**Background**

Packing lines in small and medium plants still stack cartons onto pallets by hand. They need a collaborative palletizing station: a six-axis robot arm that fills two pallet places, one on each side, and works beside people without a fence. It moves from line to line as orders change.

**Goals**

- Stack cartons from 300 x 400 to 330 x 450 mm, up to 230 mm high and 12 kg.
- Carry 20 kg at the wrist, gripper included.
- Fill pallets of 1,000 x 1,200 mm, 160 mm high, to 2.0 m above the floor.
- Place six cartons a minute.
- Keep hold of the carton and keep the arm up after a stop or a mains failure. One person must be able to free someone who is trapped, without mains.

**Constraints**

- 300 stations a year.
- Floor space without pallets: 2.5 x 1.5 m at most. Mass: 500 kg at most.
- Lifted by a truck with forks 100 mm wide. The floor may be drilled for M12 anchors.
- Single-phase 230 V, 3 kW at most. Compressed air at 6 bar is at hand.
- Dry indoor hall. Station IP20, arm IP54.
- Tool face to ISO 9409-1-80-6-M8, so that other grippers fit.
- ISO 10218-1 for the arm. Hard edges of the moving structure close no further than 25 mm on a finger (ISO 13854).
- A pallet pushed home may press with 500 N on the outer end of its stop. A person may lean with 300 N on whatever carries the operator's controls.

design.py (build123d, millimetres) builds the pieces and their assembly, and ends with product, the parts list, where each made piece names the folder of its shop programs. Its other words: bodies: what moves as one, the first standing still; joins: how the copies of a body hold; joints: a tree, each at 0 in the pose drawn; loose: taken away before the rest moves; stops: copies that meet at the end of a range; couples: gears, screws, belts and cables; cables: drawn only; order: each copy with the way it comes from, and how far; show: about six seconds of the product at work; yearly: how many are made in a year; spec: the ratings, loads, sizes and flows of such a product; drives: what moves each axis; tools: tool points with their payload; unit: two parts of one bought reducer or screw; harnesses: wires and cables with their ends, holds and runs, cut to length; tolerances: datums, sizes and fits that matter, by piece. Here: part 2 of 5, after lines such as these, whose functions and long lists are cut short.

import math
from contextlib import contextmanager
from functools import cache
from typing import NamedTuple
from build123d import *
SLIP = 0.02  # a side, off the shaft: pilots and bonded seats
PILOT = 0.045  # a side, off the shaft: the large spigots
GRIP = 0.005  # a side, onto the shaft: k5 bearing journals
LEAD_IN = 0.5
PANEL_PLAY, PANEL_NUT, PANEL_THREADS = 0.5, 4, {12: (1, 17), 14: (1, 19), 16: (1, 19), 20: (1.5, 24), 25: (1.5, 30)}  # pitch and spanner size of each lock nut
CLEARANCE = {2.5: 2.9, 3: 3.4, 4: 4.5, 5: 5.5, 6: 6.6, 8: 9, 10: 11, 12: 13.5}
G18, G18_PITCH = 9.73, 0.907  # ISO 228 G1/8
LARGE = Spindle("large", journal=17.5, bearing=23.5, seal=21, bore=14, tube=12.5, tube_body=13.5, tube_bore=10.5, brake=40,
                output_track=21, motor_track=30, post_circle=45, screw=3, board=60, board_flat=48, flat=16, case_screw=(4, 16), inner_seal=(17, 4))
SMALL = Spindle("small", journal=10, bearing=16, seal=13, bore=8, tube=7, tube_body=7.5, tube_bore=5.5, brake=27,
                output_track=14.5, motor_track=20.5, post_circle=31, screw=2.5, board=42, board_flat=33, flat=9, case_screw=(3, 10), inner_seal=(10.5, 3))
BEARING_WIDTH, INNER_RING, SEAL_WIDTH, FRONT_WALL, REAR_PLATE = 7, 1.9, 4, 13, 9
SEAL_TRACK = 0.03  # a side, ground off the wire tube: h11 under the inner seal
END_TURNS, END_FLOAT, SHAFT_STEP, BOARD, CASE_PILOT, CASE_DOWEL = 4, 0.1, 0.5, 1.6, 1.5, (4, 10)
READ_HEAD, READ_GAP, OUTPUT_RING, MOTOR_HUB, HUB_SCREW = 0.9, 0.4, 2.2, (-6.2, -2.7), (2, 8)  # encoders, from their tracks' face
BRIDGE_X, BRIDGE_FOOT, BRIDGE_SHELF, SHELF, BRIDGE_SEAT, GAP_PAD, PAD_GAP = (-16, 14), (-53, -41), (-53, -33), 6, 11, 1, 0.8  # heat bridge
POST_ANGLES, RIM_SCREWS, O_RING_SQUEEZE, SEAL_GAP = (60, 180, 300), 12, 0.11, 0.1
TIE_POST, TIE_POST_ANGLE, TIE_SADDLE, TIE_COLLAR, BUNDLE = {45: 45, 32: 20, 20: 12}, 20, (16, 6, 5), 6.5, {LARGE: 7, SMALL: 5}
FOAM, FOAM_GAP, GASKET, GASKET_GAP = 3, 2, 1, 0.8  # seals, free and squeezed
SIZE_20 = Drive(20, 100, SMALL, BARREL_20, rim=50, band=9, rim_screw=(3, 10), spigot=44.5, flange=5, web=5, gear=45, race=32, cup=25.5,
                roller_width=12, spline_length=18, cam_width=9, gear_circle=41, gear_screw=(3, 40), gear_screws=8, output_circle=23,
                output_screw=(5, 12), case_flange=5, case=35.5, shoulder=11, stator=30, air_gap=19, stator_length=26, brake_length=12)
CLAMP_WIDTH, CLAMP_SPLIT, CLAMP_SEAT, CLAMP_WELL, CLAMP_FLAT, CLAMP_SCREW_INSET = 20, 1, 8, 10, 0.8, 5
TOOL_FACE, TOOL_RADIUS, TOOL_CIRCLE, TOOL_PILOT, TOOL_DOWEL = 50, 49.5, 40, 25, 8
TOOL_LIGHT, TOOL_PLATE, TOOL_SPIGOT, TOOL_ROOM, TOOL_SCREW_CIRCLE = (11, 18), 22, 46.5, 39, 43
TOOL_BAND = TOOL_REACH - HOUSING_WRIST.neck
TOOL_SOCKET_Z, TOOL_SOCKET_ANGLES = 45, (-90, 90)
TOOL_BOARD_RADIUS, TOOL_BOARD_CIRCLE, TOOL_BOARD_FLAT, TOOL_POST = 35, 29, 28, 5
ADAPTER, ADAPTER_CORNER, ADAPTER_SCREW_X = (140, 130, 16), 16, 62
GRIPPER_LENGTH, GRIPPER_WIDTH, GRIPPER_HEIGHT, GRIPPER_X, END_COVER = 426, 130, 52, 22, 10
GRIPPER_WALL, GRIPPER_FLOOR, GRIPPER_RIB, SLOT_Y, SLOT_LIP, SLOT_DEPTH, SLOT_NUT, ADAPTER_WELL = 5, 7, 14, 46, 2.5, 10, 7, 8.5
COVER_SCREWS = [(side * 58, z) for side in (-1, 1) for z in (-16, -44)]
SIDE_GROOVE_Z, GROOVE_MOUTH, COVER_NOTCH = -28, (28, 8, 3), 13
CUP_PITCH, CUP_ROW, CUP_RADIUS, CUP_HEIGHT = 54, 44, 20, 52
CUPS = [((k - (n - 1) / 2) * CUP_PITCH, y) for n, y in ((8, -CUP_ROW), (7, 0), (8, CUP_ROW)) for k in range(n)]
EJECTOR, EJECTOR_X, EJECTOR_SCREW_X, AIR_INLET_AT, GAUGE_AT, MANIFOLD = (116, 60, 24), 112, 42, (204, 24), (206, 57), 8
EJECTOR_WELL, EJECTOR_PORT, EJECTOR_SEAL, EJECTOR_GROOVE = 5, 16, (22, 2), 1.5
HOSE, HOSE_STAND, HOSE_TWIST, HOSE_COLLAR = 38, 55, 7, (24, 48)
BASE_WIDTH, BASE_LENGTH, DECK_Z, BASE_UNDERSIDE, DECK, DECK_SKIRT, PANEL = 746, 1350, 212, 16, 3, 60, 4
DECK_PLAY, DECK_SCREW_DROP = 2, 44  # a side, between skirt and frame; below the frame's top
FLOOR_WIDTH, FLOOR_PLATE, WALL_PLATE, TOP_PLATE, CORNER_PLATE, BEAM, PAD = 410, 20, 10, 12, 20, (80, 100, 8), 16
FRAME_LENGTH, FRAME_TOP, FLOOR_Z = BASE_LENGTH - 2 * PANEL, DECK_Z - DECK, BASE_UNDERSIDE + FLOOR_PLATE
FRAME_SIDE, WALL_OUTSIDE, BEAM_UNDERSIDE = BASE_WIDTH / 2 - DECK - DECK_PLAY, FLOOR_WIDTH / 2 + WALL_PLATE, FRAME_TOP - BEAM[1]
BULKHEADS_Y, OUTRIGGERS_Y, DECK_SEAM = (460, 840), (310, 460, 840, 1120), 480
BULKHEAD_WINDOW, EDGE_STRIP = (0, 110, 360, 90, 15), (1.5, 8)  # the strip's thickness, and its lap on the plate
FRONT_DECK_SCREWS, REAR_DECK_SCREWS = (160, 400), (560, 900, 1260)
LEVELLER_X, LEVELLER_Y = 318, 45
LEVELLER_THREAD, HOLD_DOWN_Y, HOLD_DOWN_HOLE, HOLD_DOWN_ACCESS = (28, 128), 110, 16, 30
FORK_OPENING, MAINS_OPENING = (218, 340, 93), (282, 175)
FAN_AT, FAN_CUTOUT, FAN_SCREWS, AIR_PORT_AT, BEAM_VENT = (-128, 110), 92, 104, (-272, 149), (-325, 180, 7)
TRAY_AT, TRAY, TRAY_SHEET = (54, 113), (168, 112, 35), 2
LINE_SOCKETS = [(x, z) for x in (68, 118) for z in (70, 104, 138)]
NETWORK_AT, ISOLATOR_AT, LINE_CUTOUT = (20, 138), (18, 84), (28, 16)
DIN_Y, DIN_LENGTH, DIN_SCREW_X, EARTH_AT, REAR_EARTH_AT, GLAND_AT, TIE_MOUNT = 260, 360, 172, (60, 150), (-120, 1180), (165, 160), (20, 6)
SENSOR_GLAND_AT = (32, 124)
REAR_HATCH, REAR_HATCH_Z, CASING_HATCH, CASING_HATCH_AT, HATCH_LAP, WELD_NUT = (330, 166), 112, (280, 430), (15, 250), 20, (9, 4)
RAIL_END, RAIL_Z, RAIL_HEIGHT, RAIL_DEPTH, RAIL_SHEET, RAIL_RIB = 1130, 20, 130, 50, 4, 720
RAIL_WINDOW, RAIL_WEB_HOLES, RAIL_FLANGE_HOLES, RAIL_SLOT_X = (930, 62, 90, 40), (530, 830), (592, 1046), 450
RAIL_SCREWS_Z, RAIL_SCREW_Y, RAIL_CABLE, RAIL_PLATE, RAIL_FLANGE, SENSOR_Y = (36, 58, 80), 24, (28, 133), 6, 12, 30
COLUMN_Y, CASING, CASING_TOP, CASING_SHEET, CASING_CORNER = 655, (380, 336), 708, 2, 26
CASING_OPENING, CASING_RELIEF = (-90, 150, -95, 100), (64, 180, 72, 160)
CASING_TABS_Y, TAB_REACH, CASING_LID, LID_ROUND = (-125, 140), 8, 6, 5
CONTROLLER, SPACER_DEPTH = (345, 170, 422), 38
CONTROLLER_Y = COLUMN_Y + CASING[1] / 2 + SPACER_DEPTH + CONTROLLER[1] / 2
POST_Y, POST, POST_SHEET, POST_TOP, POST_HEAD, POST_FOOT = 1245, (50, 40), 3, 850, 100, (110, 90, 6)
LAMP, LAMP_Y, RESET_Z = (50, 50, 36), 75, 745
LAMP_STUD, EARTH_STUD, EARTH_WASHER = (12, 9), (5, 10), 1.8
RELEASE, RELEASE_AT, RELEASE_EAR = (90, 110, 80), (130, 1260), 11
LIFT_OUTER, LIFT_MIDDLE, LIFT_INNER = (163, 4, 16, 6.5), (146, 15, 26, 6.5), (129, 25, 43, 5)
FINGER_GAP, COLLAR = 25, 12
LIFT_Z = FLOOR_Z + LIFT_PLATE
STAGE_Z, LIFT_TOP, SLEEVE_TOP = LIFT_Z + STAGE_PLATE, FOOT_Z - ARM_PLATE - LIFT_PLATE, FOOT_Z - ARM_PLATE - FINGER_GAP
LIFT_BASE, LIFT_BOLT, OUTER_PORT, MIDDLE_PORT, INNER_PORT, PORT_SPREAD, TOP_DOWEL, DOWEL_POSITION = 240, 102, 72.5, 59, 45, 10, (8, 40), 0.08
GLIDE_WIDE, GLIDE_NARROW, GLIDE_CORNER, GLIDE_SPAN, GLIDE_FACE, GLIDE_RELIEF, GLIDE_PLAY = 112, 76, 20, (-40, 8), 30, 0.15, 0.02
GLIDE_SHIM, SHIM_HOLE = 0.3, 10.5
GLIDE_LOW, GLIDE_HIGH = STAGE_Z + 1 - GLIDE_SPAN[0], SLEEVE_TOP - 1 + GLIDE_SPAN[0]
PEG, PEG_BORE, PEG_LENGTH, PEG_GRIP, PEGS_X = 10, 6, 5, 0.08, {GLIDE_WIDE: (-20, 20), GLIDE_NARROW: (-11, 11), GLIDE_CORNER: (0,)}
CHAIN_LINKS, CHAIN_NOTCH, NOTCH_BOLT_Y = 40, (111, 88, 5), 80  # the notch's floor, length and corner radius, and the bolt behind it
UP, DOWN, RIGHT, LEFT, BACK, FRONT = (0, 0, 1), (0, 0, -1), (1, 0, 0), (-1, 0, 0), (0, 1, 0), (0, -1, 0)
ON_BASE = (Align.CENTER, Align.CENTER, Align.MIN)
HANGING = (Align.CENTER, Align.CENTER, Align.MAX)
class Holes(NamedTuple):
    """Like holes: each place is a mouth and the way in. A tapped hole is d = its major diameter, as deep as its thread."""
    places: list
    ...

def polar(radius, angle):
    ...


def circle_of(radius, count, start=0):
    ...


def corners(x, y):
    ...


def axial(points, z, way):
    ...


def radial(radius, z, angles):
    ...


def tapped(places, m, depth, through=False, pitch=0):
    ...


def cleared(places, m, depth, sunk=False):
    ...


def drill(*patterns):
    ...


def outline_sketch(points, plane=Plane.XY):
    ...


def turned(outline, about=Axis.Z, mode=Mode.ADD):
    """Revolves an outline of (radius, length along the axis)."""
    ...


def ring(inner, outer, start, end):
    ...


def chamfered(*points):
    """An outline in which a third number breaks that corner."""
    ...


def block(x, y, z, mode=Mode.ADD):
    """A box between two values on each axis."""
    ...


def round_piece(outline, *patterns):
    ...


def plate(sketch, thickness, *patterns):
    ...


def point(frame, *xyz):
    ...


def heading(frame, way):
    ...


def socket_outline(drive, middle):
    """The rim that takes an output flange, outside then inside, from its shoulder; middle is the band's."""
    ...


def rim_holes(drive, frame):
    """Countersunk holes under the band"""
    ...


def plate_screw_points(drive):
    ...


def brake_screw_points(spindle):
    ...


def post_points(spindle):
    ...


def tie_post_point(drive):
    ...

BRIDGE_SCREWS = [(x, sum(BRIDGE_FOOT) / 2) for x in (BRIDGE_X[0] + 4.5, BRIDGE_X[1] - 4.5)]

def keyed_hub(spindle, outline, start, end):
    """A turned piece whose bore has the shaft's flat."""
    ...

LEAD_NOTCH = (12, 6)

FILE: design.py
def rear_plate_outline(drive):
    spindle, z, spigot, seat = drive.spindle, drive.plate_z, drive.stator - SLIP, drive.spindle.bearing - GRIP
    return chamfered((seat, z, LEAD_IN), (spigot - 2, z), (spigot - 2, z - 1.5), (spigot, z - 1.5, 0.3), (spigot, z), (drive.case, z),
                     (drive.case, drive.brake_z, 0.3), (spindle.journal + 3, drive.brake_z), (spindle.journal + 3, z + BEARING_WIDTH), (seat, z + BEARING_WIDTH))


def rear_plate_holes(drive):
    spindle = drive.spindle
    return [cleared(axial(plate_screw_points(drive), drive.brake_z, DOWN), spindle.screw, REAR_PLATE),
            tapped(axial(brake_screw_points(spindle), drive.brake_z, DOWN), spindle.screw, REAR_PLATE, through=True),
            tapped(axial([*post_points(spindle), tie_post_point(drive), *BRIDGE_SCREWS * (spindle is LARGE)], drive.brake_z, DOWN), spindle.screw, 6.5)]


@cache
def make_rear_plate(drive):
    """The motor's leads leave straight back through the notch, inside the cartridge's outline."""
    with BuildPart() as piece:
        turned(rear_plate_outline(drive))
        with BuildSketch(Plane.XY.offset(drive.brake_z)):
            SlotCenterPoint((drive.case + 2, 0), (drive.stator, 0), LEAD_NOTCH[0])
        extrude(amount=-REAR_PLATE - 2, mode=Mode.SUBTRACT)
        drill(*rear_plate_holes(drive))
    return piece.part


def heat_bridge_holes(drive):
    top = drive.post_length - PAD_GAP
    return [Holes(axial(BRIDGE_SCREWS, top, DOWN), 6, top - BRIDGE_SEAT), cleared(axial(BRIDGE_SCREWS, 0, UP), 3, BRIDGE_SEAT)]


@cache
def make_heat_bridge(drive):
    """Leads the heat of the board's power stage past the brake into the rear plate, and so to the casting."""
    top = drive.post_length - PAD_GAP
    with BuildPart() as bridge:
        block(BRIDGE_X, BRIDGE_FOOT, (0, top))
        block(BRIDGE_X, BRIDGE_SHELF, (top - SHELF, top))
        drill(*heat_bridge_holes(drive))
    return bridge.part


def make_gap_pad():
    return plate(oblong(BRIDGE_X, BRIDGE_SHELF), GAP_PAD)


@cache
def make_bearing_inner(spindle):
    return round_piece(ring(spindle.journal, spindle.journal + INNER_RING, 0, BEARING_WIDTH))


@cache
def make_bearing_outer(spindle):
    bore = spindle.journal + INNER_RING + 0.03
    return round_piece(chamfered((bore, 0), (spindle.bearing, 0, 0.3), (spindle.bearing, BEARING_WIDTH, 0.3), (bore, BEARING_WIDTH)))


def lip_seal(lip, seat, width):
    outer, back = seat + 0.1, width - 1
    return round_piece([(lip, 0.5), (lip + 1, 0.5), (lip + 1.5, back), (outer - 1, back), (outer - 1, 0), (outer, 0), (outer, width), (lip + 0.6, width), (lip, 1.5)])


@cache
def make_shaft_seal(spindle):
    return lip_seal(spindle.journal, spindle.seal, SEAL_WIDTH)


@cache
def make_inner_seal(spindle):
    return lip_seal(spindle.tube_body - SEAL_TRACK - GRIP, *spindle.inner_seal)


@cache
def make_tail_bush(spindle):
    """Snaps into the board. It steadies the wire tube at the output's speed, and the wires are tied to its collar, clear of the tube's turning rim."""
    return round_piece(tail_bush_outline(spindle), tie_hole(spindle))


def tie_hole(spindle):
    return Holes(radial(spindle.tube + 2.5, BOARD + TIE_COLLAR / 2, [90]), 2.5, spindle.tube + 2.5 - spindle.tube_bore, through=True)


def tail_bush_outline(spindle):
    bore, hole, top = spindle.tube + 0.05, spindle.tube + 1, BOARD + TIE_COLLAR
    return chamfered((bore, -0.9, 0.3), (hole - 0.2, -0.9), (hole + 0.3, -0.3), (hole + 0.3, -0.05), (hole - SLIP, -0.05), (hole - SLIP, BOARD), (hole + 1.5, BOARD),
                     (hole + 1.5, top, 1), (spindle.tube_bore, top, 1), (spindle.tube_bore, BOARD + 1), (bore, BOARD + 1))


@cache
def make_brake(drive):
    """Coil body with its armature, and the end plate against which the springs press the disc."""
    spindle, length = drive.spindle, drive.brake_length
    bore, slot = spindle.journal + 3, spindle.brake - 5.5
    outline = [(bore, 0), (spindle.brake, 0), (spindle.brake, length), (bore, length), (bore, length - 1.5), (slot, length - 1.5), (slot, length - 4), (bore, length - 4)]
    return round_piece(outline, cleared(axial(brake_screw_points(spindle), 0, UP), spindle.screw, length))


@cache
def brake_spline_sketch(spindle, play=0):
    with BuildSketch() as sketch:
        Circle(spindle.journal + 2.4 + play)
        with PolarLocations(spindle.journal + 2.4, 12, 15):
            Rectangle(2 - 2 * play, 3 - 2 * play, mode=Mode.SUBTRACT)
    return sketch.sketch


@cache
def make_brake_hub(drive):
    """Sits on the shaft's flat, between its shoulder and the motor's encoder ring."""
    spindle, end = drive.spindle, drive.brake_length + 0.5
    with BuildPart() as hub:
        add(keyed_hub(spindle, ring(spindle.journal - SHAFT_STEP, spindle.journal + 3, 2, end), 2, end))
        extrude(brake_spline_sketch(spindle), end + 1, mode=Mode.INTERSECT)
    return hub.part


@cache
def make_brake_disc(drive):
    """Floats on the hub's spline, so that both of its faces rub; drawn released."""
    with BuildPart() as disc:
        turned(ring(0, drive.spindle.brake - 6.2, drive.brake_length - 3.8, drive.brake_length - 1.7))
        extrude(brake_spline_sketch(drive.spindle, 0.03), drive.brake_length, mode=Mode.SUBTRACT)
    return disc.part


@cache
def make_motor_encoder(spindle):
    bore, inner, (start, end) = spindle.journal - SHAFT_STEP, spindle.output_track + 1.5, MOTOR_HUB
    with BuildPart() as encoder:
        add(keyed_hub(spindle, [(bore, start), (spindle.motor_track, start), (spindle.motor_track, 0), (inner, 0), (inner, end), (bore, end)], start, end))
        drill(Holes(radial(spindle.motor_track, sum(MOTOR_HUB) / 2, [0]), HUB_SCREW[0], spindle.motor_track - spindle.flat, through=True))
    return encoder.part


@cache
def make_output_encoder(spindle):
    return round_piece(ring(spindle.tube, spindle.output_track, -OUTPUT_RING, 0))


def board_sketch(radius, flat, hole, screws, m):
    with BuildSketch() as sketch:
        Circle(radius)
        with Locations((flat, 0)):
            Rectangle(radius, 2 * radius, align=(Align.MIN, Align.CENTER), mode=Mode.SUBTRACT)
        if hole:
            Circle(hole, mode=Mode.SUBTRACT)
        with Locations(*screws):
            Circle((m + 0.2) / 2, mode=Mode.SUBTRACT)
    return sketch.sketch


# Pin 1 and turn of each socket
DRIVE_SOCKETS = {LARGE: {"shaft": (-4, 42, 0), "port": (35, 12, 90), "motor": (40, -8, 270), "brake": (41, -33, 0), "light": (36, 33, 0),
                         "shaft bus": (12, 26, 0), "port bus": (42, 4.5, 0), "wrist": (-15, 39, 0)},
                 SMALL: {"shaft": (-2.5, 24, 90), "port": (28, 13, 0), "motor": (25, -5, 270), "brake": (25, -21, 0), "keypad": (-32, 9, 90),
                         "shaft bus": (-11, 22, 0), "port bus": (27, 21, 0)}}
MOTOR_SOCKET_PEGS = Holes(axial([(34, -2.8), (34, -24.6)], 0, UP), 3, BOARD, through=True)


@cache
def make_drive_board(spindle):
    outline = board_sketch(spindle.board, spindle.board_flat, spindle.tube + 1, post_points(spindle), spindle.screw)
    return plate(outline, BOARD, *[MOTOR_SOCKET_PEGS] * (spindle is LARGE))


# ---------------------------------------------------------------- tool flange and gripper

TOOL_SCREWS, TOOL_BOLTS = circle_of(TOOL_SCREW_CIRCLE, 6, 15), circle_of(TOOL_CIRCLE, 6, 30)
TOOL_POSTS = [polar(TOOL_BOARD_CIRCLE, a) for a in POST_ANGLES]
TOOL_PLATE_OUTLINE = chamfered((0, 6), (TOOL_PILOT, 6), (TOOL_PILOT, 0, LEAD_IN), (TOOL_FACE, 0, 1), (TOOL_FACE, TOOL_LIGHT[0], 0.3),
                               (TOOL_SPIGOT - PILOT, TOOL_LIGHT[0]), (TOOL_SPIGOT - PILOT, TOOL_PLATE, LEAD_IN), (0, TOOL_PLATE))
TOOL_PLATE_HOLES = [cleared(axial(TOOL_SCREWS, 0, UP), 3, TOOL_PLATE, sunk=True), tapped(axial(TOOL_BOLTS, 0, UP), 8, 15),
                    Holes(axial([(-TOOL_CIRCLE, 0)], 0, UP), TOOL_DOWEL, 8, reamed=True), tapped(axial(TOOL_POSTS, TOOL_PLATE, DOWN), 2.5, 7)]
LIGHT_NOTCH = (30, 8)  # the light ring's leads pass here
TOOL_HOUSING_OUTLINE = [*chamfered((TOOL_ROOM, TOOL_PLATE), (TOOL_SPIGOT, TOOL_PLATE), (TOOL_SPIGOT, TOOL_LIGHT[1], LEAD_IN), (TOOL_RADIUS, TOOL_LIGHT[1])),
                        (TOOL_RADIUS, TOOL_BAND - SIZE_20.band / 2), *socket_outline(SIZE_20, TOOL_BAND)[0], *socket_outline(SIZE_20, TOOL_BAND)[1][:-1],
                        (TOOL_ROOM, TOOL_BAND - SIZE_20.band / 2 - 2)]
TOOL_HOUSING_HOLES = [tapped(axial(TOOL_SCREWS, TOOL_PLATE, UP), 3, 9), rim_holes(SIZE_20, Pos(0, 0, TOOL_BAND)),
                      tapped(radial(TOOL_RADIUS, TOOL_SOCKET_Z, TOOL_SOCKET_ANGLES), 10, 11, through=True, pitch=1)]


def make_tool_plate():
    with BuildPart() as piece:
        turned(TOOL_PLATE_OUTLINE)
        with BuildSketch(Plane.XY.offset(TOOL_LIGHT[0])):
            SlotCenterPoint((TOOL_RADIUS, 0), (LIGHT_NOTCH[0], 0), LIGHT_NOTCH[1])
        extrude(amount=TOOL_PLATE, mode=Mode.SUBTRACT)
        drill(*TOOL_PLATE_HOLES)
    return piece.part


def make_tool_housing():
    return round_piece(TOOL_HOUSING_OUTLINE, *TOOL_HOUSING_HOLES)


def make_tool_light():
    return round_piece(ring(TOOL_SPIGOT + 0.05, TOOL_RADIUS + 0.2, *TOOL_LIGHT))


def make_tool_board():
    return plate(board_sketch(TOOL_BOARD_RADIUS, TOOL_BOARD_FLAT, 0, TOOL_POSTS, 2.5), BOARD)


@cache
def make_panel_fitting(thread, length, across, height, bore, depth):
    """A socket or hose fitting with a hexagon on its panel and a thread below."""
    with BuildPart() as fitting:
        with BuildSketch():
            RegularPolygon(across / 2, 6, major_radius=False)
        extrude(amount=height / 3)
        turned(chamfered((0, -length), (thread / 2, -length), (thread / 2, 0), (across / 2 - 1, 0), (across / 2 - 1, height, 0.5), (0, height)))
        drill(Holes(axial([(0, 0)], height, DOWN), bore, depth))
    return fitting.part


ADAPTER_SCREWS = corners(ADAPTER_SCREW_X, SLOT_Y)
ADAPTER_HOLES_ABOVE = [cleared(axial(ADAPTER_SCREWS, 0, DOWN), 6, ADAPTER[2]), Holes(axial(ADAPTER_SCREWS, 0, DOWN), 11, ADAPTER_WELL),
                       Holes(axial([(-TOOL_CIRCLE, 0)], 0, DOWN), TOOL_DOWEL + 0.05, ADAPTER[2], through=True, reamed=True)]
ADAPTER_HOLES_BELOW = [cleared(axial(TOOL_BOLTS, -ADAPTER[2], UP), 8, ADAPTER[2]), Holes(axial(TOOL_BOLTS, -ADAPTER[2], UP), 15, ADAPTER_WELL)]


def octagon_sketch(length, width, corner):
    with BuildSketch() as sketch:
        Rectangle(length, width)
        chamfer(sketch.vertices(), corner)
    return sketch.sketch


def make_gripper_adapter():
    with BuildPart() as adapter:
        extrude(octagon_sketch(*ADAPTER[:2], ADAPTER_CORNER), -ADAPTER[2])
        turned(chamfered((0, 0), (TOOL_PILOT - PILOT, 0), (TOOL_PILOT - PILOT, 4, LEAD_IN), (0, 4)))
        drill(*ADAPTER_HOLES_ABOVE, *ADAPTER_HOLES_BELOW)
    return adapter.part


def gripper_sketch():
    """The vacuum profile, its top at 0: one chamber with a rib for the ejector's screws, two T-slots, and a groove along each side."""
    half, inner, floor = GRIPPER_WIDTH / 2, GRIPPER_WIDTH / 2 - GRIPPER_WALL, GRIPPER_FLOOR - GRIPPER_HEIGHT
    outside = [(SLOT_Y - 3.3, 0), (SLOT_Y - 3.3, -SLOT_LIP), (SLOT_Y - 5.5, -SLOT_LIP), (SLOT_Y - 5.5, -SLOT_DEPTH), (SLOT_Y + 5.5, -SLOT_DEPTH), (SLOT_Y + 5.5, -SLOT_LIP),
               (SLOT_Y + 3.3, -SLOT_LIP), (SLOT_Y + 3.3, 0), (half - 3, 0), (half, -3),
               *[(half - depth, SIDE_GROOVE_Z + z) for depth, z in ((0, 2), (1.5, 1), (1.5, -1), (0, -2))], (half, 3 - GRIPPER_HEIGHT), (half - 3, -GRIPPER_HEIGHT)]
    chamber = [(5, -GRIPPER_RIB), (6, -GRIPPER_WALL), (SLOT_Y - 10, -GRIPPER_WALL), (SLOT_Y - 9, -GRIPPER_RIB), (inner - 8, -GRIPPER_RIB),
               (inner - 7, -20), (inner, -23), (inner, -37), (inner - 7, -40), (inner - 8, floor)]
    with BuildSketch() as sketch:
        for side, mode in ((outside, Mode.ADD), (chamber, Mode.SUBTRACT)):
            add(outline_sketch([*side, *[(-y, z) for y, z in side[::-1]]]), mode=mode)
    return sketch.sketch


EJECTOR_SCREWS = [(EJECTOR_X + side * EJECTOR_SCREW_X, 0) for side in (-1, 1)]
CUP_HOLES = tapped(axial(CUPS, -GRIPPER_HEIGHT, UP), G18, GRIPPER_FLOOR, through=True, pitch=G18_PITCH)
GRIPPER_TOP_HOLES = [Holes(axial([(EJECTOR_X, 0)], 0, DOWN), EJECTOR_PORT, GRIPPER_RIB, through=True), tapped(axial(EJECTOR_SCREWS, 0, DOWN), 4, 8)]
GRIPPER_END_HOLES = tapped([((side * GRIPPER_LENGTH / 2, y, z), (-side, 0, 0)) for side in (-1, 1) for y, z in COVER_SCREWS], 4, 11)


def make_gripper_body():
    with BuildPart() as body:
        extrude(Plane.YZ * gripper_sketch(), GRIPPER_LENGTH / 2, both=True)
        with BuildSketch(Plane.XZ.offset(GRIPPER_WIDTH / 2)), Locations((-GRIPPER_LENGTH / 2, SIDE_GROOVE_Z)):
            SlotOverall(2 * GROOVE_MOUTH[0], GROOVE_MOUTH[1])
        extrude(amount=-GROOVE_MOUTH[2], mode=Mode.SUBTRACT)
        drill(CUP_HOLES, *GRIPPER_TOP_HOLES, GRIPPER_END_HOLES)
    return body.part


def end_cover_sketch():
    with BuildSketch() as sketch:
        with Locations((0, -GRIPPER_HEIGHT / 2)):
            RectangleRounded(GRIPPER_WIDTH + 2, GRIPPER_HEIGHT, 4)
        with GridLocations(2 * SLOT_Y, 0, 2, 1):
            RectangleRounded(COVER_NOTCH, 2 * SLOT_DEPTH, 3, mode=Mode.SUBTRACT)
    return sketch.sketch


END_COVER_HOLES = cleared(axial(COVER_SCREWS, END_COVER, DOWN), 4, END_COVER, sunk=True)


@cache
def make_end_cover():
    return plate(end_cover_sketch(), END_COVER, END_COVER_HOLES)


@cache
def make_end_gasket():
    return plate(end_cover_sketch(), GASKET, cleared(axial(COVER_SCREWS, GASKET, DOWN), 4, GASKET))


@cache
def make_slot_nut():
    with BuildPart() as nut:
        Box(18, 10.4, SLOT_NUT, align=HANGING)
        Hole(3)
    return nut.part


@cache
def make_cup_nipple():
    with BuildPart() as nipple:
        with BuildSketch():
            RegularPolygon(7, 6, major_radius=False)
        extrude(amount=-5)
        turned([(0, 6), (G18 / 2, 6), (G18 / 2, -9), (6.5, -9), (5, -12), (0, -12)])
        Hole(2)
    return nipple.part


@cache
def make_suction_cup():
    """Bellows of two and a half folds."""
    folds = [(9, -12), (CUP_RADIUS, -19), (11, -26), (CUP_RADIUS, -34), (11, -42), (CUP_RADIUS, -CUP_HEIGHT + 1)]
    inside, neck = [(r - 2.5, z) for r, z in folds[4:0:-1]], G18 / 2 - 0.2
    return round_piece([(neck, -5), (9, -5), *folds, (CUP_RADIUS, -CUP_HEIGHT), (CUP_RADIUS - 2, -CUP_HEIGHT), *inside, (6.5, -13), (6.5, -9), (neck, -9)])

def make_ejector():
    """It sucks while it has no current, and lets go only when both valves are driven; if the air fails, its non-return valve keeps the vacuum."""
    with BuildPart() as ejector:
        with Locations((EJECTOR_X, 0, 0)):
            Box(*EJECTOR, align=ON_BASE)
        fillet(ejector.edges().filter_by(Axis.Z), 10)
        chamfer(ejector.edges().group_by(Axis.Z)[-1], 2)
        block((EJECTOR_X, GRIPPER_LENGTH / 2), (0, EJECTOR[1] / 2 - 2), (0, MANIFOLD))
        block((GRIPPER_LENGTH / 2 - 20, GRIPPER_LENGTH / 2), (0, GRIPPER_WIDTH / 2), (0, MANIFOLD))
        with Locations(AIR_INLET_AT):
            Cylinder(8.5, 30, align=ON_BASE)
        drill(cleared(axial(EJECTOR_SCREWS, EJECTOR[2], DOWN), 4, EJECTOR[2]), Holes(axial(EJECTOR_SCREWS, EJECTOR[2], DOWN), 8, EJECTOR_WELL),
              Holes(axial([(EJECTOR_X, 0)], 0, UP), EJECTOR_PORT, 12), Holes(axial([GAUGE_AT], MANIFOLD, DOWN), G18, 6.5))
        with BuildSketch(), Locations((EJECTOR_X, 0)):
            Circle(sum(EJECTOR_SEAL) / 2 + 1.35)
            Circle(sum(EJECTOR_SEAL) / 2 - 1.35, mode=Mode.SUBTRACT)
        extrude(amount=EJECTOR_GROOVE, mode=Mode.SUBTRACT)
    return ejector.part


def make_vacuum_gauge():
    with BuildPart() as gauge:
        Cylinder(G18 / 2, 5, align=HANGING)
        with BuildSketch():
            RegularPolygon(7, 6, major_radius=False, rotation=30)
        extrude(amount=8)
        with Locations(Pos(0, 0, 26) * Rot(0, 90, 0)):
            Cylinder(20, 18)
    return gauge.part


@cache
def make_hose_holder(grips=False):
    """The sleeve slides in a holder; a clamp has two ribs that grip it in its corrugations."""
    with BuildPart() as holder:
        with BuildSketch(Plane.YZ) as side:
            Polygon((-25, 0), (25, 0), (31, 30), (31, HOSE_STAND + 24), (-31, HOSE_STAND + 24), (-31, 30), align=None)
            fillet(side.vertices().group_by(Axis.Y)[-1], 18)
        extrude(amount=20, both=True)
        foot = CLAMP_WIDTH / 2
        extrude(outline_sketch([(-foot, 0), (foot, 0), (foot + 80, 100), (-foot - 80, 100)], Plane.XZ), 40, both=True, mode=Mode.INTERSECT)
        with Locations(Pos(0, 0, HOSE_STAND) * Rot(0, 90, 0)):
            Cylinder(*HOSE_COLLAR)
            Cylinder(HOSE / 2 + 0.5, HOSE_COLLAR[1], mode=Mode.SUBTRACT)
            if grips:
                with Locations((0, 0, -12), (0, 0, 12)):
                    add(round_piece(ring(HOSE / 2 - 1.5, HOSE / 2 + 1, -1, 1)))
        drill(cleared(axial([(0, 0)], 0, UP), 6, 8), Holes(axial([(0, 0)], HOSE_STAND + 24, DOWN), 11, HOSE_STAND + 16))
    return holder.part


@cache
def make_o_ring(bore, cord):
    with BuildPart() as seal:
        Torus((bore + cord) / 2, cord / 2)
    return seal.part


# ---------------------------------------------------------------- base


def bent_sketch(path, thickness, radius):
    """The section of a sheet bent at right angles along a centre line."""
    ways = [(Vector(b) - Vector(a)).normalized() for a, b in zip(path, path[1:])]
    normals = [Vector(-way.Y, way.X) * (thickness / 2) for way in ways]
    shifts = [normals[0], *[a + b for a, b in zip(normals, normals[1:])], normals[-1]]
    left, right = ([Vector(p) + shift * side for p, shift in zip(path, shifts)] for side in (1, -1))
    turns_left = ways[0].cross(ways[1]).Z > 0
    with BuildSketch() as sketch:
        add(outline_sketch([(p.X, p.Y) for p in (*left, *right[::-1])]))
        for side, outside in ((left, not turns_left), (right, turns_left)):
            fillet([sketch.vertices().sort_by_distance(p)[0] for p in side[1:-1]], radius + thickness * outside)
    return sketch.sketch


def cut_sketch(outline, rounds=(), windows=()):
    """An outline with round holes (x, y, d) and windows (x, y, width, height, corner radius)."""
    with BuildSketch() as sketch:
        add(outline)
        for x, y, d in rounds:
            with Locations((x, y)):
                Circle(d / 2, mode=Mode.SUBTRACT)
        for x, y, *size in windows:
            with Locations((x, y)):
                RectangleRounded(*size, mode=Mode.SUBTRACT)
    return sketch.sketch


def oblong(x, y, corner=0):
    with BuildSketch() as sketch:
        with Locations((sum(x) / 2, sum(y) / 2)):
            Rectangle(x[1] - x[0], y[1] - y[0])
        if corner:
            fillet(sketch.vertices(), corner)
    return sketch.sketch


def about(middle, size):
    return middle - size / 2, middle + size / 2


def box_section(width, height, wall):
    return cut_sketch(oblong(about(0, width), about(0, height), 2 * wall), windows=[(0, 0, width - 2 * wall, height - 2 * wall, wall)])


LIFT_BOLTS = [(LIFT_BOLT, NOTCH_BOLT_Y), *corners(LIFT_BOLT, LIFT_BOLT / 2)[1:], *corners(LIFT_BOLT / 2, LIFT_BOLT)]
DIN_SCREWS = [(side * DIN_SCREW_X, DIN_Y) for side in (-1, 1)]
FLOOR_HOLES = [tapped(axial([(x, COLUMN_Y + y) for x, y in LIFT_BOLTS], FLOOR_PLATE, DOWN), 12, FLOOR_PLATE, through=True),
               tapped(axial([*DIN_SCREWS, EARTH_AT, REAR_EARTH_AT], FLOOR_PLATE, DOWN), 5, 12)]


def make_floor_plate():
    return plate(oblong(about(0, FLOOR_WIDTH), (PANEL, BASE_LENGTH - PANEL)), FLOOR_PLATE, *FLOOR_HOLES)


GLAND_HOLES = [tapped(axial([at], WALL_PLATE, DOWN), m, WALL_PLATE, through=True, pitch=1.5) for at, m in ((GLAND_AT, 20), (SENSOR_GLAND_AT, 12))]


@cache
def make_side_wall():
    """Shuts the mains compartment: both of its holes take glands"""
    return plate(oblong((PANEL, BASE_LENGTH - PANEL), (BASE_UNDERSIDE, FRAME_TOP)), WALL_PLATE, *GLAND_HOLES)


@cache
def make_bulkhead():
    return plate(cut_sketch(oblong(about(0, FLOOR_WIDTH), (FLOOR_Z, FRAME_TOP - TOP_PLATE)), windows=[BULKHEAD_WINDOW]), WALL_PLATE)


@cache
def make_edge_strip():
    """Lines a bulkhead's window and stands out behind it, so that no cable lies on a cut edge"""
    x, z, width, height, corner = BULKHEAD_WINDOW
    t, lap = EDGE_STRIP
    opening = [(x, z, width - 2 * t, height - 2 * t, corner - t)]
    with BuildPart() as strip:
        extrude(cut_sketch(oblong(about(x, width + 2 * lap), about(z, height + 2 * lap), corner + lap), windows=opening), t)
        extrude(cut_sketch(oblong(about(x, width - 0.1), about(z, height - 0.1), corner), windows=opening), -WALL_PLATE - t)
    return strip.part


@cache
def make_outrigger():
    return plate(oblong((0, FRAME_SIDE - BEAM[0] - WALL_OUTSIDE), (BEAM_UNDERSIDE, FRAME_TOP)), WALL_PLATE)


def beam_holes(side):
    """A stop from full speed lifts a foot with 1.5 kN. Beside each foot the site's bonded M12 rod pulls the beam's lower wall straight down.
    Drill, rod and socket go in from above, through the upper wall, with the front deck and the rear deck's two plugs off."""
    anchors = [(0, HOLD_DOWN_Y), (0, BASE_LENGTH - HOLD_DOWN_Y)]
    screws = [((side * BEAM[0] / 2, y, BEAM[1] / 2 - DECK_SCREW_DROP), (-side, 0, 0)) for y in (*FRONT_DECK_SCREWS, *REAR_DECK_SCREWS)]
    cable = [((way * BEAM[0] / 2, RAIL_CABLE[0], RAIL_CABLE[1] - FRAME_TOP + BEAM[1] / 2), (-way, 0, 0)) for way in (-1, 1)]
    studs = axial([(side * (LEVELLER_X - FRAME_SIDE + BEAM[0] / 2), y) for y in (LEVELLER_Y, BASE_LENGTH - LEVELLER_Y)], -BEAM[1] / 2, UP)
    return [tapped(screws, 5, BEAM[2], through=True), Holes(cable, 14, BEAM[2], through=True), Holes(studs, 20, BEAM[2], through=True),
            Holes(axial(anchors, -BEAM[1] / 2, UP), HOLD_DOWN_HOLE, BEAM[2], through=True), Holes(axial(anchors, BEAM[1] / 2, DOWN), HOLD_DOWN_ACCESS, BEAM[2], through=True)]


def make_beam(side):
    with BuildPart() as beam:
        extrude(Plane.XZ.offset(-PANEL) * box_section(*BEAM), FRAME_LENGTH, dir=BACK)
        drill(*beam_holes(side))
    return beam.part


PAD_HOLE = tapped(axial([(LEVELLER_X - WALL_OUTSIDE, 0)], PAD, DOWN), 16, PAD, through=True)


@cache
def make_foot_pad():
    return plate(oblong((0, FRAME_SIDE - WALL_OUTSIDE), about(0, 2 * (LEVELLER_Y - PANEL))), PAD, PAD_HOLE)


CORNER_HOLES = tapped(axial([(RAIL_SCREW_Y, z) for z in RAIL_SCREWS_Z], CORNER_PLATE, DOWN), 12, CORNER_PLATE, through=True)


@cache
def make_corner_plate():
    return plate(oblong((PANEL, 2 * LEVELLER_Y - PANEL), (RAIL_Z, BEAM_UNDERSIDE - PAD)), CORNER_PLATE, CORNER_HOLES)


def panel_sketch(mains):
    """An end of the base with its two fork openings; the mains lead goes in above the right one."""
    inner, outer, top = FORK_OPENING
    leg = [(outer, top), (FRAME_SIDE - WALL_PLATE, RAIL_Z), (BASE_WIDTH / 2, RAIL_Z), (BASE_WIDTH / 2, DECK_Z - 2), (BASE_WIDTH / 2 - 2, DECK_Z)]
    plain = [(inner, BASE_UNDERSIDE), (inner, top), *leg]
    right = [(inner, BASE_UNDERSIDE), (inner, MAINS_OPENING[1]), MAINS_OPENING, (MAINS_OPENING[0], top), *leg] if mains else plain
    return outline_sketch([*right, *[(-x, z) for x, z in plain[::-1]]])


FAN_POINTS = [(FAN_AT[0] + x, FAN_AT[1] + z) for x, z in corners(FAN_SCREWS / 2, FAN_SCREWS / 2)]
FRONT_HOLES = tapped(axial(FAN_POINTS, PANEL, DOWN), 4, PANEL, through=True)


def make_front_panel():
    windows = [(*FAN_AT, FAN_CUTOUT, FAN_CUTOUT, 4), (*TRAY_AT, *TRAY[:2], 2)]
    return plate(cut_sketch(panel_sketch(True), [(*AIR_PORT_AT, 20 + PANEL_PLAY), BEAM_VENT], windows), PANEL, FRONT_HOLES)


def hatch_screws(size):
    return corners(size[0] / 2 - HATCH_LAP / 2, size[1] / 2 - 2 * HATCH_LAP)


def hatch_window(size):
    return size[0] - 2 * HATCH_LAP, size[1] - 2 * HATCH_LAP, 10


def hatch(size, m, slots=()):
    return plate(cut_sketch(oblong(about(0, size[0]), about(0, size[1]), 6), [(x, y, m + 1) for x, y in hatch_screws(size)], slots), CASING_SHEET)


REAR_HOLES = tapped(axial([(x, REAR_HATCH_Z + z) for x, z in hatch_screws(REAR_HATCH)], 0, UP), 4, PANEL, through=True)


def make_rear_panel():
    return plate(cut_sketch(panel_sketch(False), windows=[(0, REAR_HATCH_Z, *hatch_window(REAR_HATCH))]), PANEL, REAR_HOLES)


def make_rear_hatch():
    """Lets the cooling air out, and a hand in to the controller's plugs"""
    return hatch(REAR_HATCH, 4, [(0, 16 * k - 40, 240, 7, 3) for k in range(6)])


def make_socket_tray():
    """Its back lies on z = 0 and its sides reach forward to the panel."""
    x, t = TRAY[0] / 2 + TRAY_SHEET / 2, TRAY_SHEET
    with BuildPart() as tray:
        extrude(Plane.XZ * bent_sketch([(-x, TRAY[2]), (-x, -t / 2), (x, -t / 2), (x, TRAY[2])], t, t), TRAY[1] / 2, both=True)
        with Locations((-TRAY_AT[0], -TRAY_AT[1])):
            with Locations(*LINE_SOCKETS):
                Box(*LINE_CUTOUT, 3 * t, mode=Mode.SUBTRACT)
            with Locations(NETWORK_AT):
                Box(LINE_CUTOUT[1], LINE_CUTOUT[1], 3 * t, mode=Mode.SUBTRACT)
            with Locations(ISOLATOR_AT):
                Box(LINE_CUTOUT[0], LINE_CUTOUT[0], 3 * t, mode=Mode.SUBTRACT)
    return tray.part


@cache
def make_tray_lid():
    return plate(oblong(about(0, TRAY[0] + 2 * TRAY_SHEET), (PANEL, PANEL + TRAY[2] + TRAY_SHEET)), TRAY_SHEET)


@cache
def make_snap_in(width, height, depth, knob=False):
    """A panel part with a bezel in front and a latch on each side."""
    with BuildPart() as piece:
        Box(width + 5, height + 5, 2, align=ON_BASE)
        Box(width - 0.4, height - 0.4, depth, align=HANGING)
        latch = [(width / 2 + 0.5, -TRAY_SHEET - 0.05), (width / 2 - 0.3, -TRAY_SHEET - 6)]
        extrude(outline_sketch([*latch, *[(-x, z) for x, z in latch[::-1]]], Plane.XZ), 3, both=True)
        if knob:
            Cylinder(width / 2 + 1, 8, align=ON_BASE)
            Box(6, height, 20, align=ON_BASE)
        else:
            Box(width - 4, height - 5, 12, mode=Mode.SUBTRACT)
    return piece.part


def make_filter_fan():
    side = FAN_SCREWS + 14
    with BuildPart() as fan:
        extrude(oblong(about(0, side), about(0, side), 5), 10)
        Box(FAN_CUTOUT - 3, FAN_CUTOUT - 3, 29, align=HANGING)
        with Locations((0, 0, 4)):
            Cylinder(FAN_CUTOUT / 2 - 4, 33, align=HANGING, mode=Mode.SUBTRACT)
        with Locations(*[(0, 10 * k - 45, 3) for k in range(10)]):
            Box(FAN_CUTOUT, 5, 8, align=ON_BASE, mode=Mode.SUBTRACT)
        with Locations((0, 0, 4)):
            Cylinder(17, 30, align=HANGING)
        with Locations((0, 0, -14)), PolarLocations(27, 7):
            Box(26, 20, 1.5, rotation=(35, 0, 0))
        drill(cleared(axial(corners(FAN_SCREWS / 2, FAN_SCREWS / 2), 10, DOWN), 4, 10, sunk=True))
    return fan.part


@cache
def make_levelling_foot():
    with BuildPart() as foot:
        turned([(0, 0), (34, 0), (34, 7), (14, 18), (8, 18), (8, LEVELLER_THREAD[1]), (0, LEVELLER_THREAD[1])])
        with BuildSketch(Plane.XY.offset(18)):
            RegularPolygon(9.5, 6, major_radius=False)
        extrude(amount=10)
    return foot.part


@cache
def make_nut(m, across, height):
    with BuildPart() as nut:
        with BuildSketch():
            RegularPolygon(across / 2, 6, major_radius=False)
            Circle(m / 2, mode=Mode.SUBTRACT)
        extrude(amount=height)
    return nut.part


def make_panel_nut(m):
    return make_nut(m, PANEL_THREADS[m][1], PANEL_NUT)


HANDLES, HANDLE_CUTOUT = [(side * 262, 232) for side in (-1, 1)], (36, 96)
TAB_SCREWS = [(side * (CASING[0] / 2 + TAB_REACH), COLUMN_Y + y) for side in (-1, 1) for y in CASING_TABS_Y]
CONTROLLER_EARS = corners(CONTROLLER[0] / 2 + 12, CONTROLLER[1] / 2 - 25)
POST_SCREWS = corners(POST_FOOT[0] / 2 - 12, POST_FOOT[1] / 2 - 12)
POST_MIDDLE = POST_Y + POST[1] / 2
DECK_PLUGS = [(side * (FRAME_SIDE - BEAM[0] / 2), BASE_LENGTH - HOLD_DOWN_Y) for side in (-1, 1)]
RELEASE_EARS = [(0, side * (RELEASE[1] / 2 + RELEASE_EAR)) for side in (-1, 1)]
DECK_MOUNTS = {5: [*TAB_SCREWS, *[(RELEASE_AT[0], RELEASE_AT[1] + y) for _, y in RELEASE_EARS]],
               6: [*[(x, CONTROLLER_Y + y) for x, y in CONTROLLER_EARS], *[(x, POST_MIDDLE + y) for x, y in POST_SCREWS]]}
TOP_PLATE_HOLES = [tapped(axial(points, TOP_PLATE, DOWN), m, TOP_PLATE, through=True) for m, points in DECK_MOUNTS.items()]


def deck_openings_sketch():
    """Under the casing, the controller, the post and the brake release"""
    with BuildSketch() as sketch:
        with Locations((0, COLUMN_Y + 9)):
            RectangleRounded(CASING[0] - 20, CASING[1] - 20, 20)
        with Locations((0, CONTROLLER_Y)):
            RectangleRounded(CONTROLLER[0] - 25, CONTROLLER[1] - 40, 10)
        with Locations((0, POST_MIDDLE), RELEASE_AT):
            Circle(15)
    return sketch.sketch


def make_top_plate():
    """Closes the frame's box, and takes the screws of all that stands on the deck"""
    with BuildPart() as top:
        extrude(oblong(about(0, FLOOR_WIDTH), (BULKHEADS_Y[0] - WALL_PLATE / 2, BASE_LENGTH - PANEL)), TOP_PLATE)
        extrude(deck_openings_sketch(), TOP_PLATE, mode=Mode.SUBTRACT)
        extrude(oblong(about(REAR_EARTH_AT[0], 50), about(REAR_EARTH_AT[1] + 20, 90), 10), TOP_PLATE, mode=Mode.SUBTRACT)
        drill(*TOP_PLATE_HOLES)
    return top.part


def deck_sheet(start, end, screws):
    x = BASE_WIDTH / 2 - DECK / 2
    extrude(Plane.XZ.offset(-start) * bent_sketch([(-x, -DECK_SKIRT), (-x, -DECK / 2), (x, -DECK / 2), (x, -DECK_SKIRT)], DECK, DECK), end - start, dir=BACK)
    drill(Holes(deck_screws(screws), 6, DECK, through=True))


def deck_screws(along):
    return [((side * BASE_WIDTH / 2, y, -DECK - DECK_SCREW_DROP), (-side, 0, 0)) for side in (-1, 1) for y in along]


def make_front_deck():
    with BuildPart() as deck:
        deck_sheet(PANEL + 0.5, DECK_SEAM, FRONT_DECK_SCREWS)
        with Locations(*HANDLES):
            Box(*HANDLE_CUTOUT, 3 * DECK, mode=Mode.SUBTRACT)
    return deck.part


def make_rear_deck():
    with BuildPart() as deck:
        deck_sheet(DECK_SEAM + 1, BASE_LENGTH - PANEL - 0.5, REAR_DECK_SCREWS)
        extrude(deck_openings_sketch(), -DECK, mode=Mode.SUBTRACT)
        drill(*[Holes(axial(points, 0, DOWN), m + 2, DECK, through=True) for m, points in DECK_MOUNTS.items()])
        drill(Holes(axial(DECK_PLUGS, 0, DOWN), HOLD_DOWN_ACCESS, DECK, through=True))
    return deck.part


@cache
def make_deck_plug():
    hole = HOLD_DOWN_ACCESS / 2
    return round_piece(chamfered((0, 0), (hole - 2, 0), (hole - 2, -DECK), (hole + 0.2, -DECK, LEAD_IN), (hole + 0.2, 0), (hole + 2.5, 0), (hole + 2.5, 1.5, 1), (0, 1.5)))


@cache
def make_deck_shim():
    """Chosen to fill what the welded frame leaves behind the deck's skirt, and pushed up round the started screw"""
    low = DECK + DECK_SCREW_DROP - DECK_SKIRT
    return plate(cut_sketch(oblong(about(0, 20), (low, 10), 2), windows=[(0, 10, 6, 26, 2.9)]), DECK_PLAY)


@cache
def make_flush_handle():
    width, length = HANDLE_CUTOUT
    with BuildPart() as handle:
        extrude(oblong(about(0, width + 14), about(0, length + 16), 3), 1.5)
        Box(width - 0.4, length - 0.4, 16, align=HANGING)
        latch = [(width / 2 + 0.5, -DECK - 0.05), (width / 2 - 0.3, -DECK - 8)]
        extrude(outline_sketch([*latch, *[(-x, z) for x, z in latch[::-1]]], Plane.XZ), 8, both=True)
        Box(width - 4, length - 4, 28, mode=Mode.SUBTRACT)
    return handle.part


@cache
def make_tie_mount():
    side, height = TIE_MOUNT
    with BuildPart() as mount:
        Box(side, side, 2, align=ON_BASE)
        Box(side / 2, 6, height, align=ON_BASE)
        block((-2.8, 2.8), (-4, 4), (2, height - 2), Mode.SUBTRACT)
    return mount.part


@cache
def make_tie_saddle():
    with BuildPart() as saddle:
        Box(*TIE_SADDLE, align=ON_BASE)
        block((-2.5, 2.5), (-4, 4), (1.5, TIE_SADDLE[2] - 1.5), Mode.SUBTRACT)
    return saddle.part


@cache
def make_grommet():
    return round_piece(chamfered((4, -11), (7.25, -11, 0.5), (7.25, 0), (9, 0), (9, 1.5), (4, 1.5, 0.5)))


def make_deck_earth_stud():
    m, length = EARTH_STUD
    return round_piece(chamfered((0, 0), (m / 2, 0), (m / 2, length, 0.3), (0, length)))


def make_earth_washer():
    """As thick as the washer and its ring lug together"""
    return round_piece(ring(2.65, 5, 0, EARTH_WASHER))


def make_din_rail():
    """EN 60715 top hat rail, 35 x 7.5"""
    half = [(13.5, 0), (13.5, 6.5), (17.5, 6.5), (17.5, 7.5), (12.5, 7.5), (12.5, 1)]
    with BuildPart() as rail:
        extrude(outline_sketch([*half, *[(-y, z) for y, z in half[::-1]]], Plane.YZ), DIN_LENGTH / 2, both=True)
        drill(cleared(axial([(x, 0) for x, _ in DIN_SCREWS], 1, DOWN), 5, 1))
    return rail.part


def make_rail_device(width, length, height):
    """A module with a clip for the top hat rail and a terminal step at each end"""
    half = [(17.6, 0), (17.6, -1.05), (17, -1.05), (18.5, -4), (length / 2, -4), (length / 2, height - 20), (length / 2 - 16, height - 20), (length / 2 - 16, height)]
    with BuildPart() as device:
        extrude(outline_sketch([*half, *[(-y, z) for y, z in half[::-1]]], Plane.YZ), width / 2, both=True)
    return device.part


# ---------------------------------------------------------------- pallet rails


@cache
def make_right_rail():
    """The two holes through its flanges go over the site's floor anchors, which take a pallet's bump."""
    t, y, (window_x, window_z, *window) = RAIL_SHEET, RAIL_DEPTH - RAIL_SHEET / 2, RAIL_WINDOW
    low, high = RAIL_Z + t / 2, RAIL_Z + RAIL_HEIGHT - t / 2
    with BuildPart() as rail:
        extrude(Plane.YZ.offset(FRAME_SIDE + RAIL_FLANGE) * bent_sketch([(PANEL, low), (y, low), (y, high), (PANEL, high)], t, t), RAIL_END - FRAME_SIDE - RAIL_FLANGE - RAIL_PLATE, dir=RIGHT)
        with BuildSketch(Plane.XZ.offset(-RAIL_DEPTH)):
            with Locations((window_x, window_z)):
                RectangleRounded(*window, 3)
            with Locations(*[(x, 80) for x in RAIL_WEB_HOLES]):
                Circle(5.5)
            with Locations((RAIL_SLOT_X, 45), (RAIL_SLOT_X, 120)):
                SlotOverall(80, 5)
        extrude(amount=t, mode=Mode.SUBTRACT)
        drill(Holes(axial([(x, 21) for x in RAIL_FLANGE_HOLES], RAIL_Z, UP), 16, RAIL_HEIGHT, through=True))
    return rail.part


def make_left_rail():
    with BuildPart() as rail:
        mirror(make_right_rail(), about=Plane.YZ)
    return rail.part


@cache
def make_rail_end(bolted):
    holes = [*[(RAIL_SCREW_Y, z, CLEARANCE[12]) for z in RAIL_SCREWS_Z], (*RAIL_CABLE, 20)] if bolted else []
    return plate(cut_sketch(oblong((PANEL, RAIL_DEPTH), (RAIL_Z, RAIL_Z + RAIL_HEIGHT), 2), holes), RAIL_FLANGE if bolted else RAIL_PLATE)


@cache
def make_rail_rib():
    web, low, high = RAIL_DEPTH - RAIL_SHEET, RAIL_Z + RAIL_SHEET + 0.2, RAIL_Z + RAIL_HEIGHT - RAIL_SHEET - 0.2
    outline = outline_sketch(chamfered((PANEL, low), (web, low, 5), (web, high, 5), (PANEL, high)))
    return plate(cut_sketch(outline, [(*RAIL_CABLE, 14)]), RAIL_PLATE)


SENSOR_HEIGHT = RAIL_WINDOW[1] - RAIL_Z - RAIL_SHEET


@cache
def make_sensor_tab():
    outline = outline_sketch(chamfered((-16, 0), (16, 0), (16, SENSOR_HEIGHT + 13, 4), (-16, SENSOR_HEIGHT + 13, 4)))
    return plate(cut_sketch(outline, [(0, SENSOR_HEIGHT, 12 + PANEL_PLAY)]), RAIL_SHEET)


@cache
def make_stud_box(size, thread, length, corner):
    """A box-shaped sensor or lamp on a threaded nose."""
    with BuildPart() as piece:
        extrude(oblong(about(0, size[0]), about(0, size[1]), corner), size[2])
        Cylinder(thread / 2, length, align=HANGING)
    return piece.part


# ---------------------------------------------------------------- casing, controller and post

CASING_HEIGHT = CASING_TOP - CASING_LID - DECK_Z


def make_casing():
    x, y = (size / 2 - CASING_SHEET / 2 for size in CASING)
    with BuildPart() as casing:
        extrude(bent_sketch([(-x, CASING[1] / 2), (-x, -y), (x, -y), (x, CASING[1] / 2)], CASING_SHEET, CASING_CORNER - CASING_SHEET), CASING_HEIGHT, dir=UP)
        with BuildSketch(Plane.YZ), Locations(CASING_HATCH_AT):
            RectangleRounded(*hatch_window(CASING_HATCH))
            with Locations(*hatch_screws(CASING_HATCH)):
                Circle(3.5)
        extrude(amount=CASING[0], mode=Mode.SUBTRACT)
    return casing.part


def make_casing_hatch():
    """Opens on the lift's cable loop"""
    return hatch(CASING_HATCH, 5)


def make_casing_back():
    return plate(oblong(about(0, CASING[0] - 2 * CASING_SHEET), (0, CASING_HEIGHT)), CASING_SHEET)


def make_casing_top():
    with BuildPart() as lid:
        with BuildSketch() as sketch:
            Rectangle(*CASING)
            fillet(sketch.vertices().group_by(Axis.Y)[0], CASING_CORNER)
        extrude(amount=CASING_LID)
        fillet(lid.edges().group_by(Axis.Z)[-1].sort_by(Axis.Y)[:-1], LID_ROUND)
        # The relief leaves a finger's room all round the energy chain and its bracket
        with BuildSketch() as opening:
            add([oblong(span[:2], span[2:]) for span in (CASING_OPENING, CASING_RELIEF)])
            fillet(opening.vertices(), 6)
        extrude(opening.sketch, CASING_LID, mode=Mode.SUBTRACT)
    return lid.part


@cache
def make_casing_tab():
    return plate(cut_sketch(outline_sketch(chamfered((-TAB_REACH, -18), (12, -18, 3), (12, 18, 3), (-TAB_REACH, 18))), [(0, 0, 6)]), PANEL)


def make_controller_spacer():
    x, t = CONTROLLER[0] / 2 - CASING_SHEET, CASING_SHEET
    with BuildPart() as spacer:
        extrude(bent_sketch([(-x, SPACER_DEPTH - 1), (-x, t / 2), (x, t / 2), (x, SPACER_DEPTH - 1)], t, t), CONTROLLER[2] - 12, dir=UP)
    return spacer.part


def make_controller():
    width, depth, height = CONTROLLER
    with BuildPart() as box:
        Box(*CONTROLLER, align=ON_BASE)
        fillet(box.edges().filter_by(Axis.X).group_by(Axis.Z)[-1], 14)
        Box(width + 46, depth - 26, 3, align=ON_BASE)
        with Locations(*[(0, depth / 2, 90 + 16 * k) for k in range(15)]):
            Box(240, 6, 6, mode=Mode.SUBTRACT)
        with Locations(*[(-width / 2, y, height - z) for y, z in ((-50, 36), (-56, 56), (-40, 56))]):
            Box(16, 12, 7, mode=Mode.SUBTRACT)
        drill(cleared(axial(CONTROLLER_EARS, 3, DOWN), 6, 3))
    return box.part


def make_controller_socket(radius):
    return round_piece(chamfered((0, 0), (radius, 0), (radius, 4), (radius - 4, 4), (radius - 4, 16, 2), (0, 16)))


def make_controller_terminals():
    with BuildPart() as strip:
        block((-12, 12), (-75, 75), (0, 12))
        block((0, 24), (-75, 85), (0, 1))
        with Locations(*[(38, 78 - 24 * k, 0) for k in range(7)]):
            Box(32, 12, 5, align=ON_BASE)
    return strip.part


def make_brake_release():
    """A box with its own battery, a selector for the six axes, and a button in a guard collar"""
    width, length, height = RELEASE
    with BuildPart() as box:
        extrude(oblong(about(0, width), about(0, length), 6), height)
        extrude(oblong(about(0, width / 2), about(0, length + 4 * RELEASE_EAR), 6), PANEL)
        with Locations((0, -length / 4, height), (0, length / 4, height)):
            Cylinder(16, 10, align=ON_BASE)
        block(about(0, 6), about(-length / 4, 28), (height, height + 22))
        drill(Holes(axial([(0, length / 4)], height + 10, DOWN), 26, 5), cleared(axial(RELEASE_EARS, PANEL, DOWN), 5, PANEL))
    return box.part


POST_LENGTH = POST_TOP - DECK_Z - POST_FOOT[2]
POST_HOLE = Holes([((0, POST[1], RESET_Z - POST_TOP + POST_LENGTH), FRONT)], 16 + PANEL_PLAY, POST_SHEET, through=True)
STOP_Y = 50
HEAD_HOLES = [Holes(axial([(0, 20)], -POST[1] / 2, UP), 22, POST_SHEET, through=True),
              Holes(axial([(0, LAMP_Y)], POST[1] / 2, DOWN), LAMP_STUD[0] + PANEL_PLAY, POST_SHEET, through=True),
              Holes([((POST[0] / 2, STOP_Y, 0), LEFT)], 16 + PANEL_PLAY, POST_SHEET, through=True)]


def make_post():
    x, y = POST[0] / 2 - POST_SHEET / 2, POST[1] - POST_SHEET / 2
    with BuildPart() as post:
        extrude(bent_sketch([(x, 0), (x, y), (-x, y), (-x, 0)], POST_SHEET, POST_SHEET), POST_LENGTH, dir=UP)
        drill(POST_HOLE)
    return post.part


def make_post_foot():
    return plate(cut_sketch(oblong(about(0, POST_FOOT[0]), about(0, POST_FOOT[1]), 6), [(0, 0, 30), *[(x, y, CLEARANCE[6]) for x, y in POST_SCREWS]]), POST_FOOT[2])


def make_post_head():
    with BuildPart() as head:
        extrude(Plane.XZ * box_section(*POST, POST_SHEET), POST_HEAD, dir=BACK)
        drill(*HEAD_HOLES)
    return head.part


@cache
def make_tube_plug():
    """Its gripping ribs are drawn as a plain, oversize skirt"""
    with BuildPart() as plug:
        extrude(oblong(about(0, POST[0]), about(0, POST[1]), 2 * POST_SHEET), 2)
        extrude(box_section(*[side - 2 * POST_SHEET + 0.08 for side in POST], 2), 7, dir=DOWN)
    return plug.part


def make_push_button(head):
    return round_piece(chamfered((0, -14), (8, -14), (8, 0), (10, 0), (10, 9), (head, 9), (head, 20, 3), (0, 20)))


# ---------------------------------------------------------------- lift below the casing's top


def lift_sketch(profile):
    """An extruded section: grooved faces, and solid corners for the screws."""
    size, corner, fill, wall = profile
    inside = size - 2 * wall
    with BuildSketch() as sketch:
        add(octagon_sketch(size, size, corner))
        add(octagon_sketch(inside, inside, fill), mode=Mode.SUBTRACT)
        if profile is LIFT_OUTER:
            with PolarLocations(size / 2, 4), Locations((0, -8), (0, 8)):
                Rectangle(3, 3, mode=Mode.SUBTRACT)
    return sketch.sketch


def lift_faces(profile, corner):
    """How far its inside and its outside lie from the axis, on the flats or across the corners."""
    size, outside, inside, wall = profile
    return ((size - 2 * wall - inside) / math.sqrt(2), (size - outside) / math.sqrt(2)) if corner else (size / 2 - wall, size / 2)


def face_frames(distance, z, corner):
    """One on each flat or corner, z pointing out."""
    return [Rot(0, 0, angle) * Plane((distance, 0, z), BACK, RIGHT).location for angle in range(45 * corner, 360, 90)]


def lift_span(profile):
    return {LIFT_OUTER: (LIFT_Z, SLEEVE_TOP), LIFT_MIDDLE: (STAGE_Z, SLEEVE_TOP), LIFT_INNER: (STAGE_Z, LIFT_TOP)}[profile]


# Widths of the pads that each profile carries: outside at its foot, inside at its head
GLIDES = {LIFT_OUTER: (0, GLIDE_WIDE), LIFT_MIDDLE: (GLIDE_WIDE, GLIDE_NARROW), LIFT_INNER: (GLIDE_NARROW, 0)}
OUTER_SCREWS, MIDDLE_SCREWS = corners(OUTER_PORT, OUTER_PORT), corners(MIDDLE_PORT, MIDDLE_PORT)
TOP_BOLTS = [at for side in (-1, 1) for at in corners(INNER_PORT + side * PORT_SPREAD, INNER_PORT - side * PORT_SPREAD)]
TOP_DOWELS, TOP_SCREWS, TOP_DOWEL_DEPTH = corners(INNER_PORT, INNER_PORT)[::2], corners(INNER_PORT, INNER_PORT)[1::2], 15


def pad_seats(profile):
    """Width and seat of each pad, and the mouth and depth of its pegs' holes."""
    for flat, z, inside in zip(GLIDES[profile], (GLIDE_LOW, GLIDE_HIGH), (False, True)):
        for width, corner in ((flat, False), (GLIDE_CORNER, True)) if flat else ():
            near, far = lift_faces(profile, corner)
            for mouth in face_frames(far, z, corner):
                yield width, mouth * Pos(0, 0, near - far) * Rot(180, 0, 0) if inside else mouth, mouth, far - near

def lift_holes(profile):
    pegs = [Holes([(point(mouth, x, 0, 0), heading(mouth, DOWN)) for x in PEGS_X[width]], PEG, depth, through=True, reamed=True) for width, _, mouth, depth in pad_seats(profile)]
    if profile is LIFT_INNER:
        return [*pegs, tapped(axial(TOP_BOLTS, LIFT_TOP, DOWN), 10, 26), tapped(axial(TOP_SCREWS, LIFT_TOP, DOWN), 6, 15),
                Holes(axial(TOP_DOWELS, LIFT_TOP, DOWN), TOP_DOWEL[0], TOP_DOWEL_DEPTH, reamed=True)]
    return [*pegs, tapped(axial(OUTER_SCREWS if profile is LIFT_OUTER else MIDDLE_SCREWS, lift_span(profile)[0], UP), 8, 28)]


def make_lift_tube(profile):
    start, end = lift_span(profile)
    with BuildPart() as tube:
        extrude(Plane.XY.offset(start) * lift_sketch(profile), end - start)
        drill(*lift_holes(profile))
    return tube.part


@cache
def make_glide_pad(width, stock=0):
    """Greased acetal, bedded on its profile over its whole back. The corner pads lead the arm's tilting moment from solid corner to solid corner; those on
    the flats take J1's torque. A shim under each sets its play; it wears 0.03 mm a year, and is renewed at overhaul."""
    corner, (start, end) = width == GLIDE_CORNER, GLIDE_SPAN
    face = lift_faces(LIFT_OUTER, corner)[0] - lift_faces(LIFT_MIDDLE, corner)[1] - GLIDE_SHIM - GLIDE_PLAY
    with BuildPart() as pad:
        extrude(oblong(about(0, width), GLIDE_SPAN, 3), face + stock)
        block(about(0, width), (start + GLIDE_FACE, end), (face - GLIDE_RELIEF, face + stock), Mode.SUBTRACT)
        with Locations(*[(x, 0) for x in PEGS_X[width]]):
            add(round_piece(chamfered((0, 0), (0, -PEG_LENGTH), (PEG / 2 + PEG_GRIP, -PEG_LENGTH, LEAD_IN), (PEG / 2 + PEG_GRIP, 0))))
            Hole(PEG_BORE / 2)
    return pad.part


@cache
def make_glide_shim(width):
    """Takes up the extrusions' scatter: leaves of polyester film, picked to the gap measured at the pad, from none to 0.6 in steps of 0.025. The pad's pegs hold them.
    Drawn as one leaf of the mean thickness"""
    return plate(cut_sketch(oblong(about(0, width), GLIDE_SPAN, 3), [(x, 0, SHIM_HOLE) for x in PEGS_X[width]]), GLIDE_SHIM)


@cache
def make_lift_collar():
    """Two of these soft rings fill the finger gap under the arm plate, and wipe the middle profile. The motor's cable passes their slit."""
    with BuildSketch() as sketch:
        add(lift_sketch(LIFT_OUTER))
        Rectangle(*[LIFT_OUTER[0] - 2 * LIFT_OUTER[3]] * 2)
        add(octagon_sketch(LIFT_MIDDLE[0] + 1, LIFT_MIDDLE[0] + 1, LIFT_MIDDLE[1]), mode=Mode.SUBTRACT)
        add(oblong((0, LIFT_OUTER[0]), about(0, 24)), mode=Mode.SUBTRACT)
    return plate(sketch.sketch, COLLAR)


MOTOR_SCREWS = circle_of(19, 4, 45)
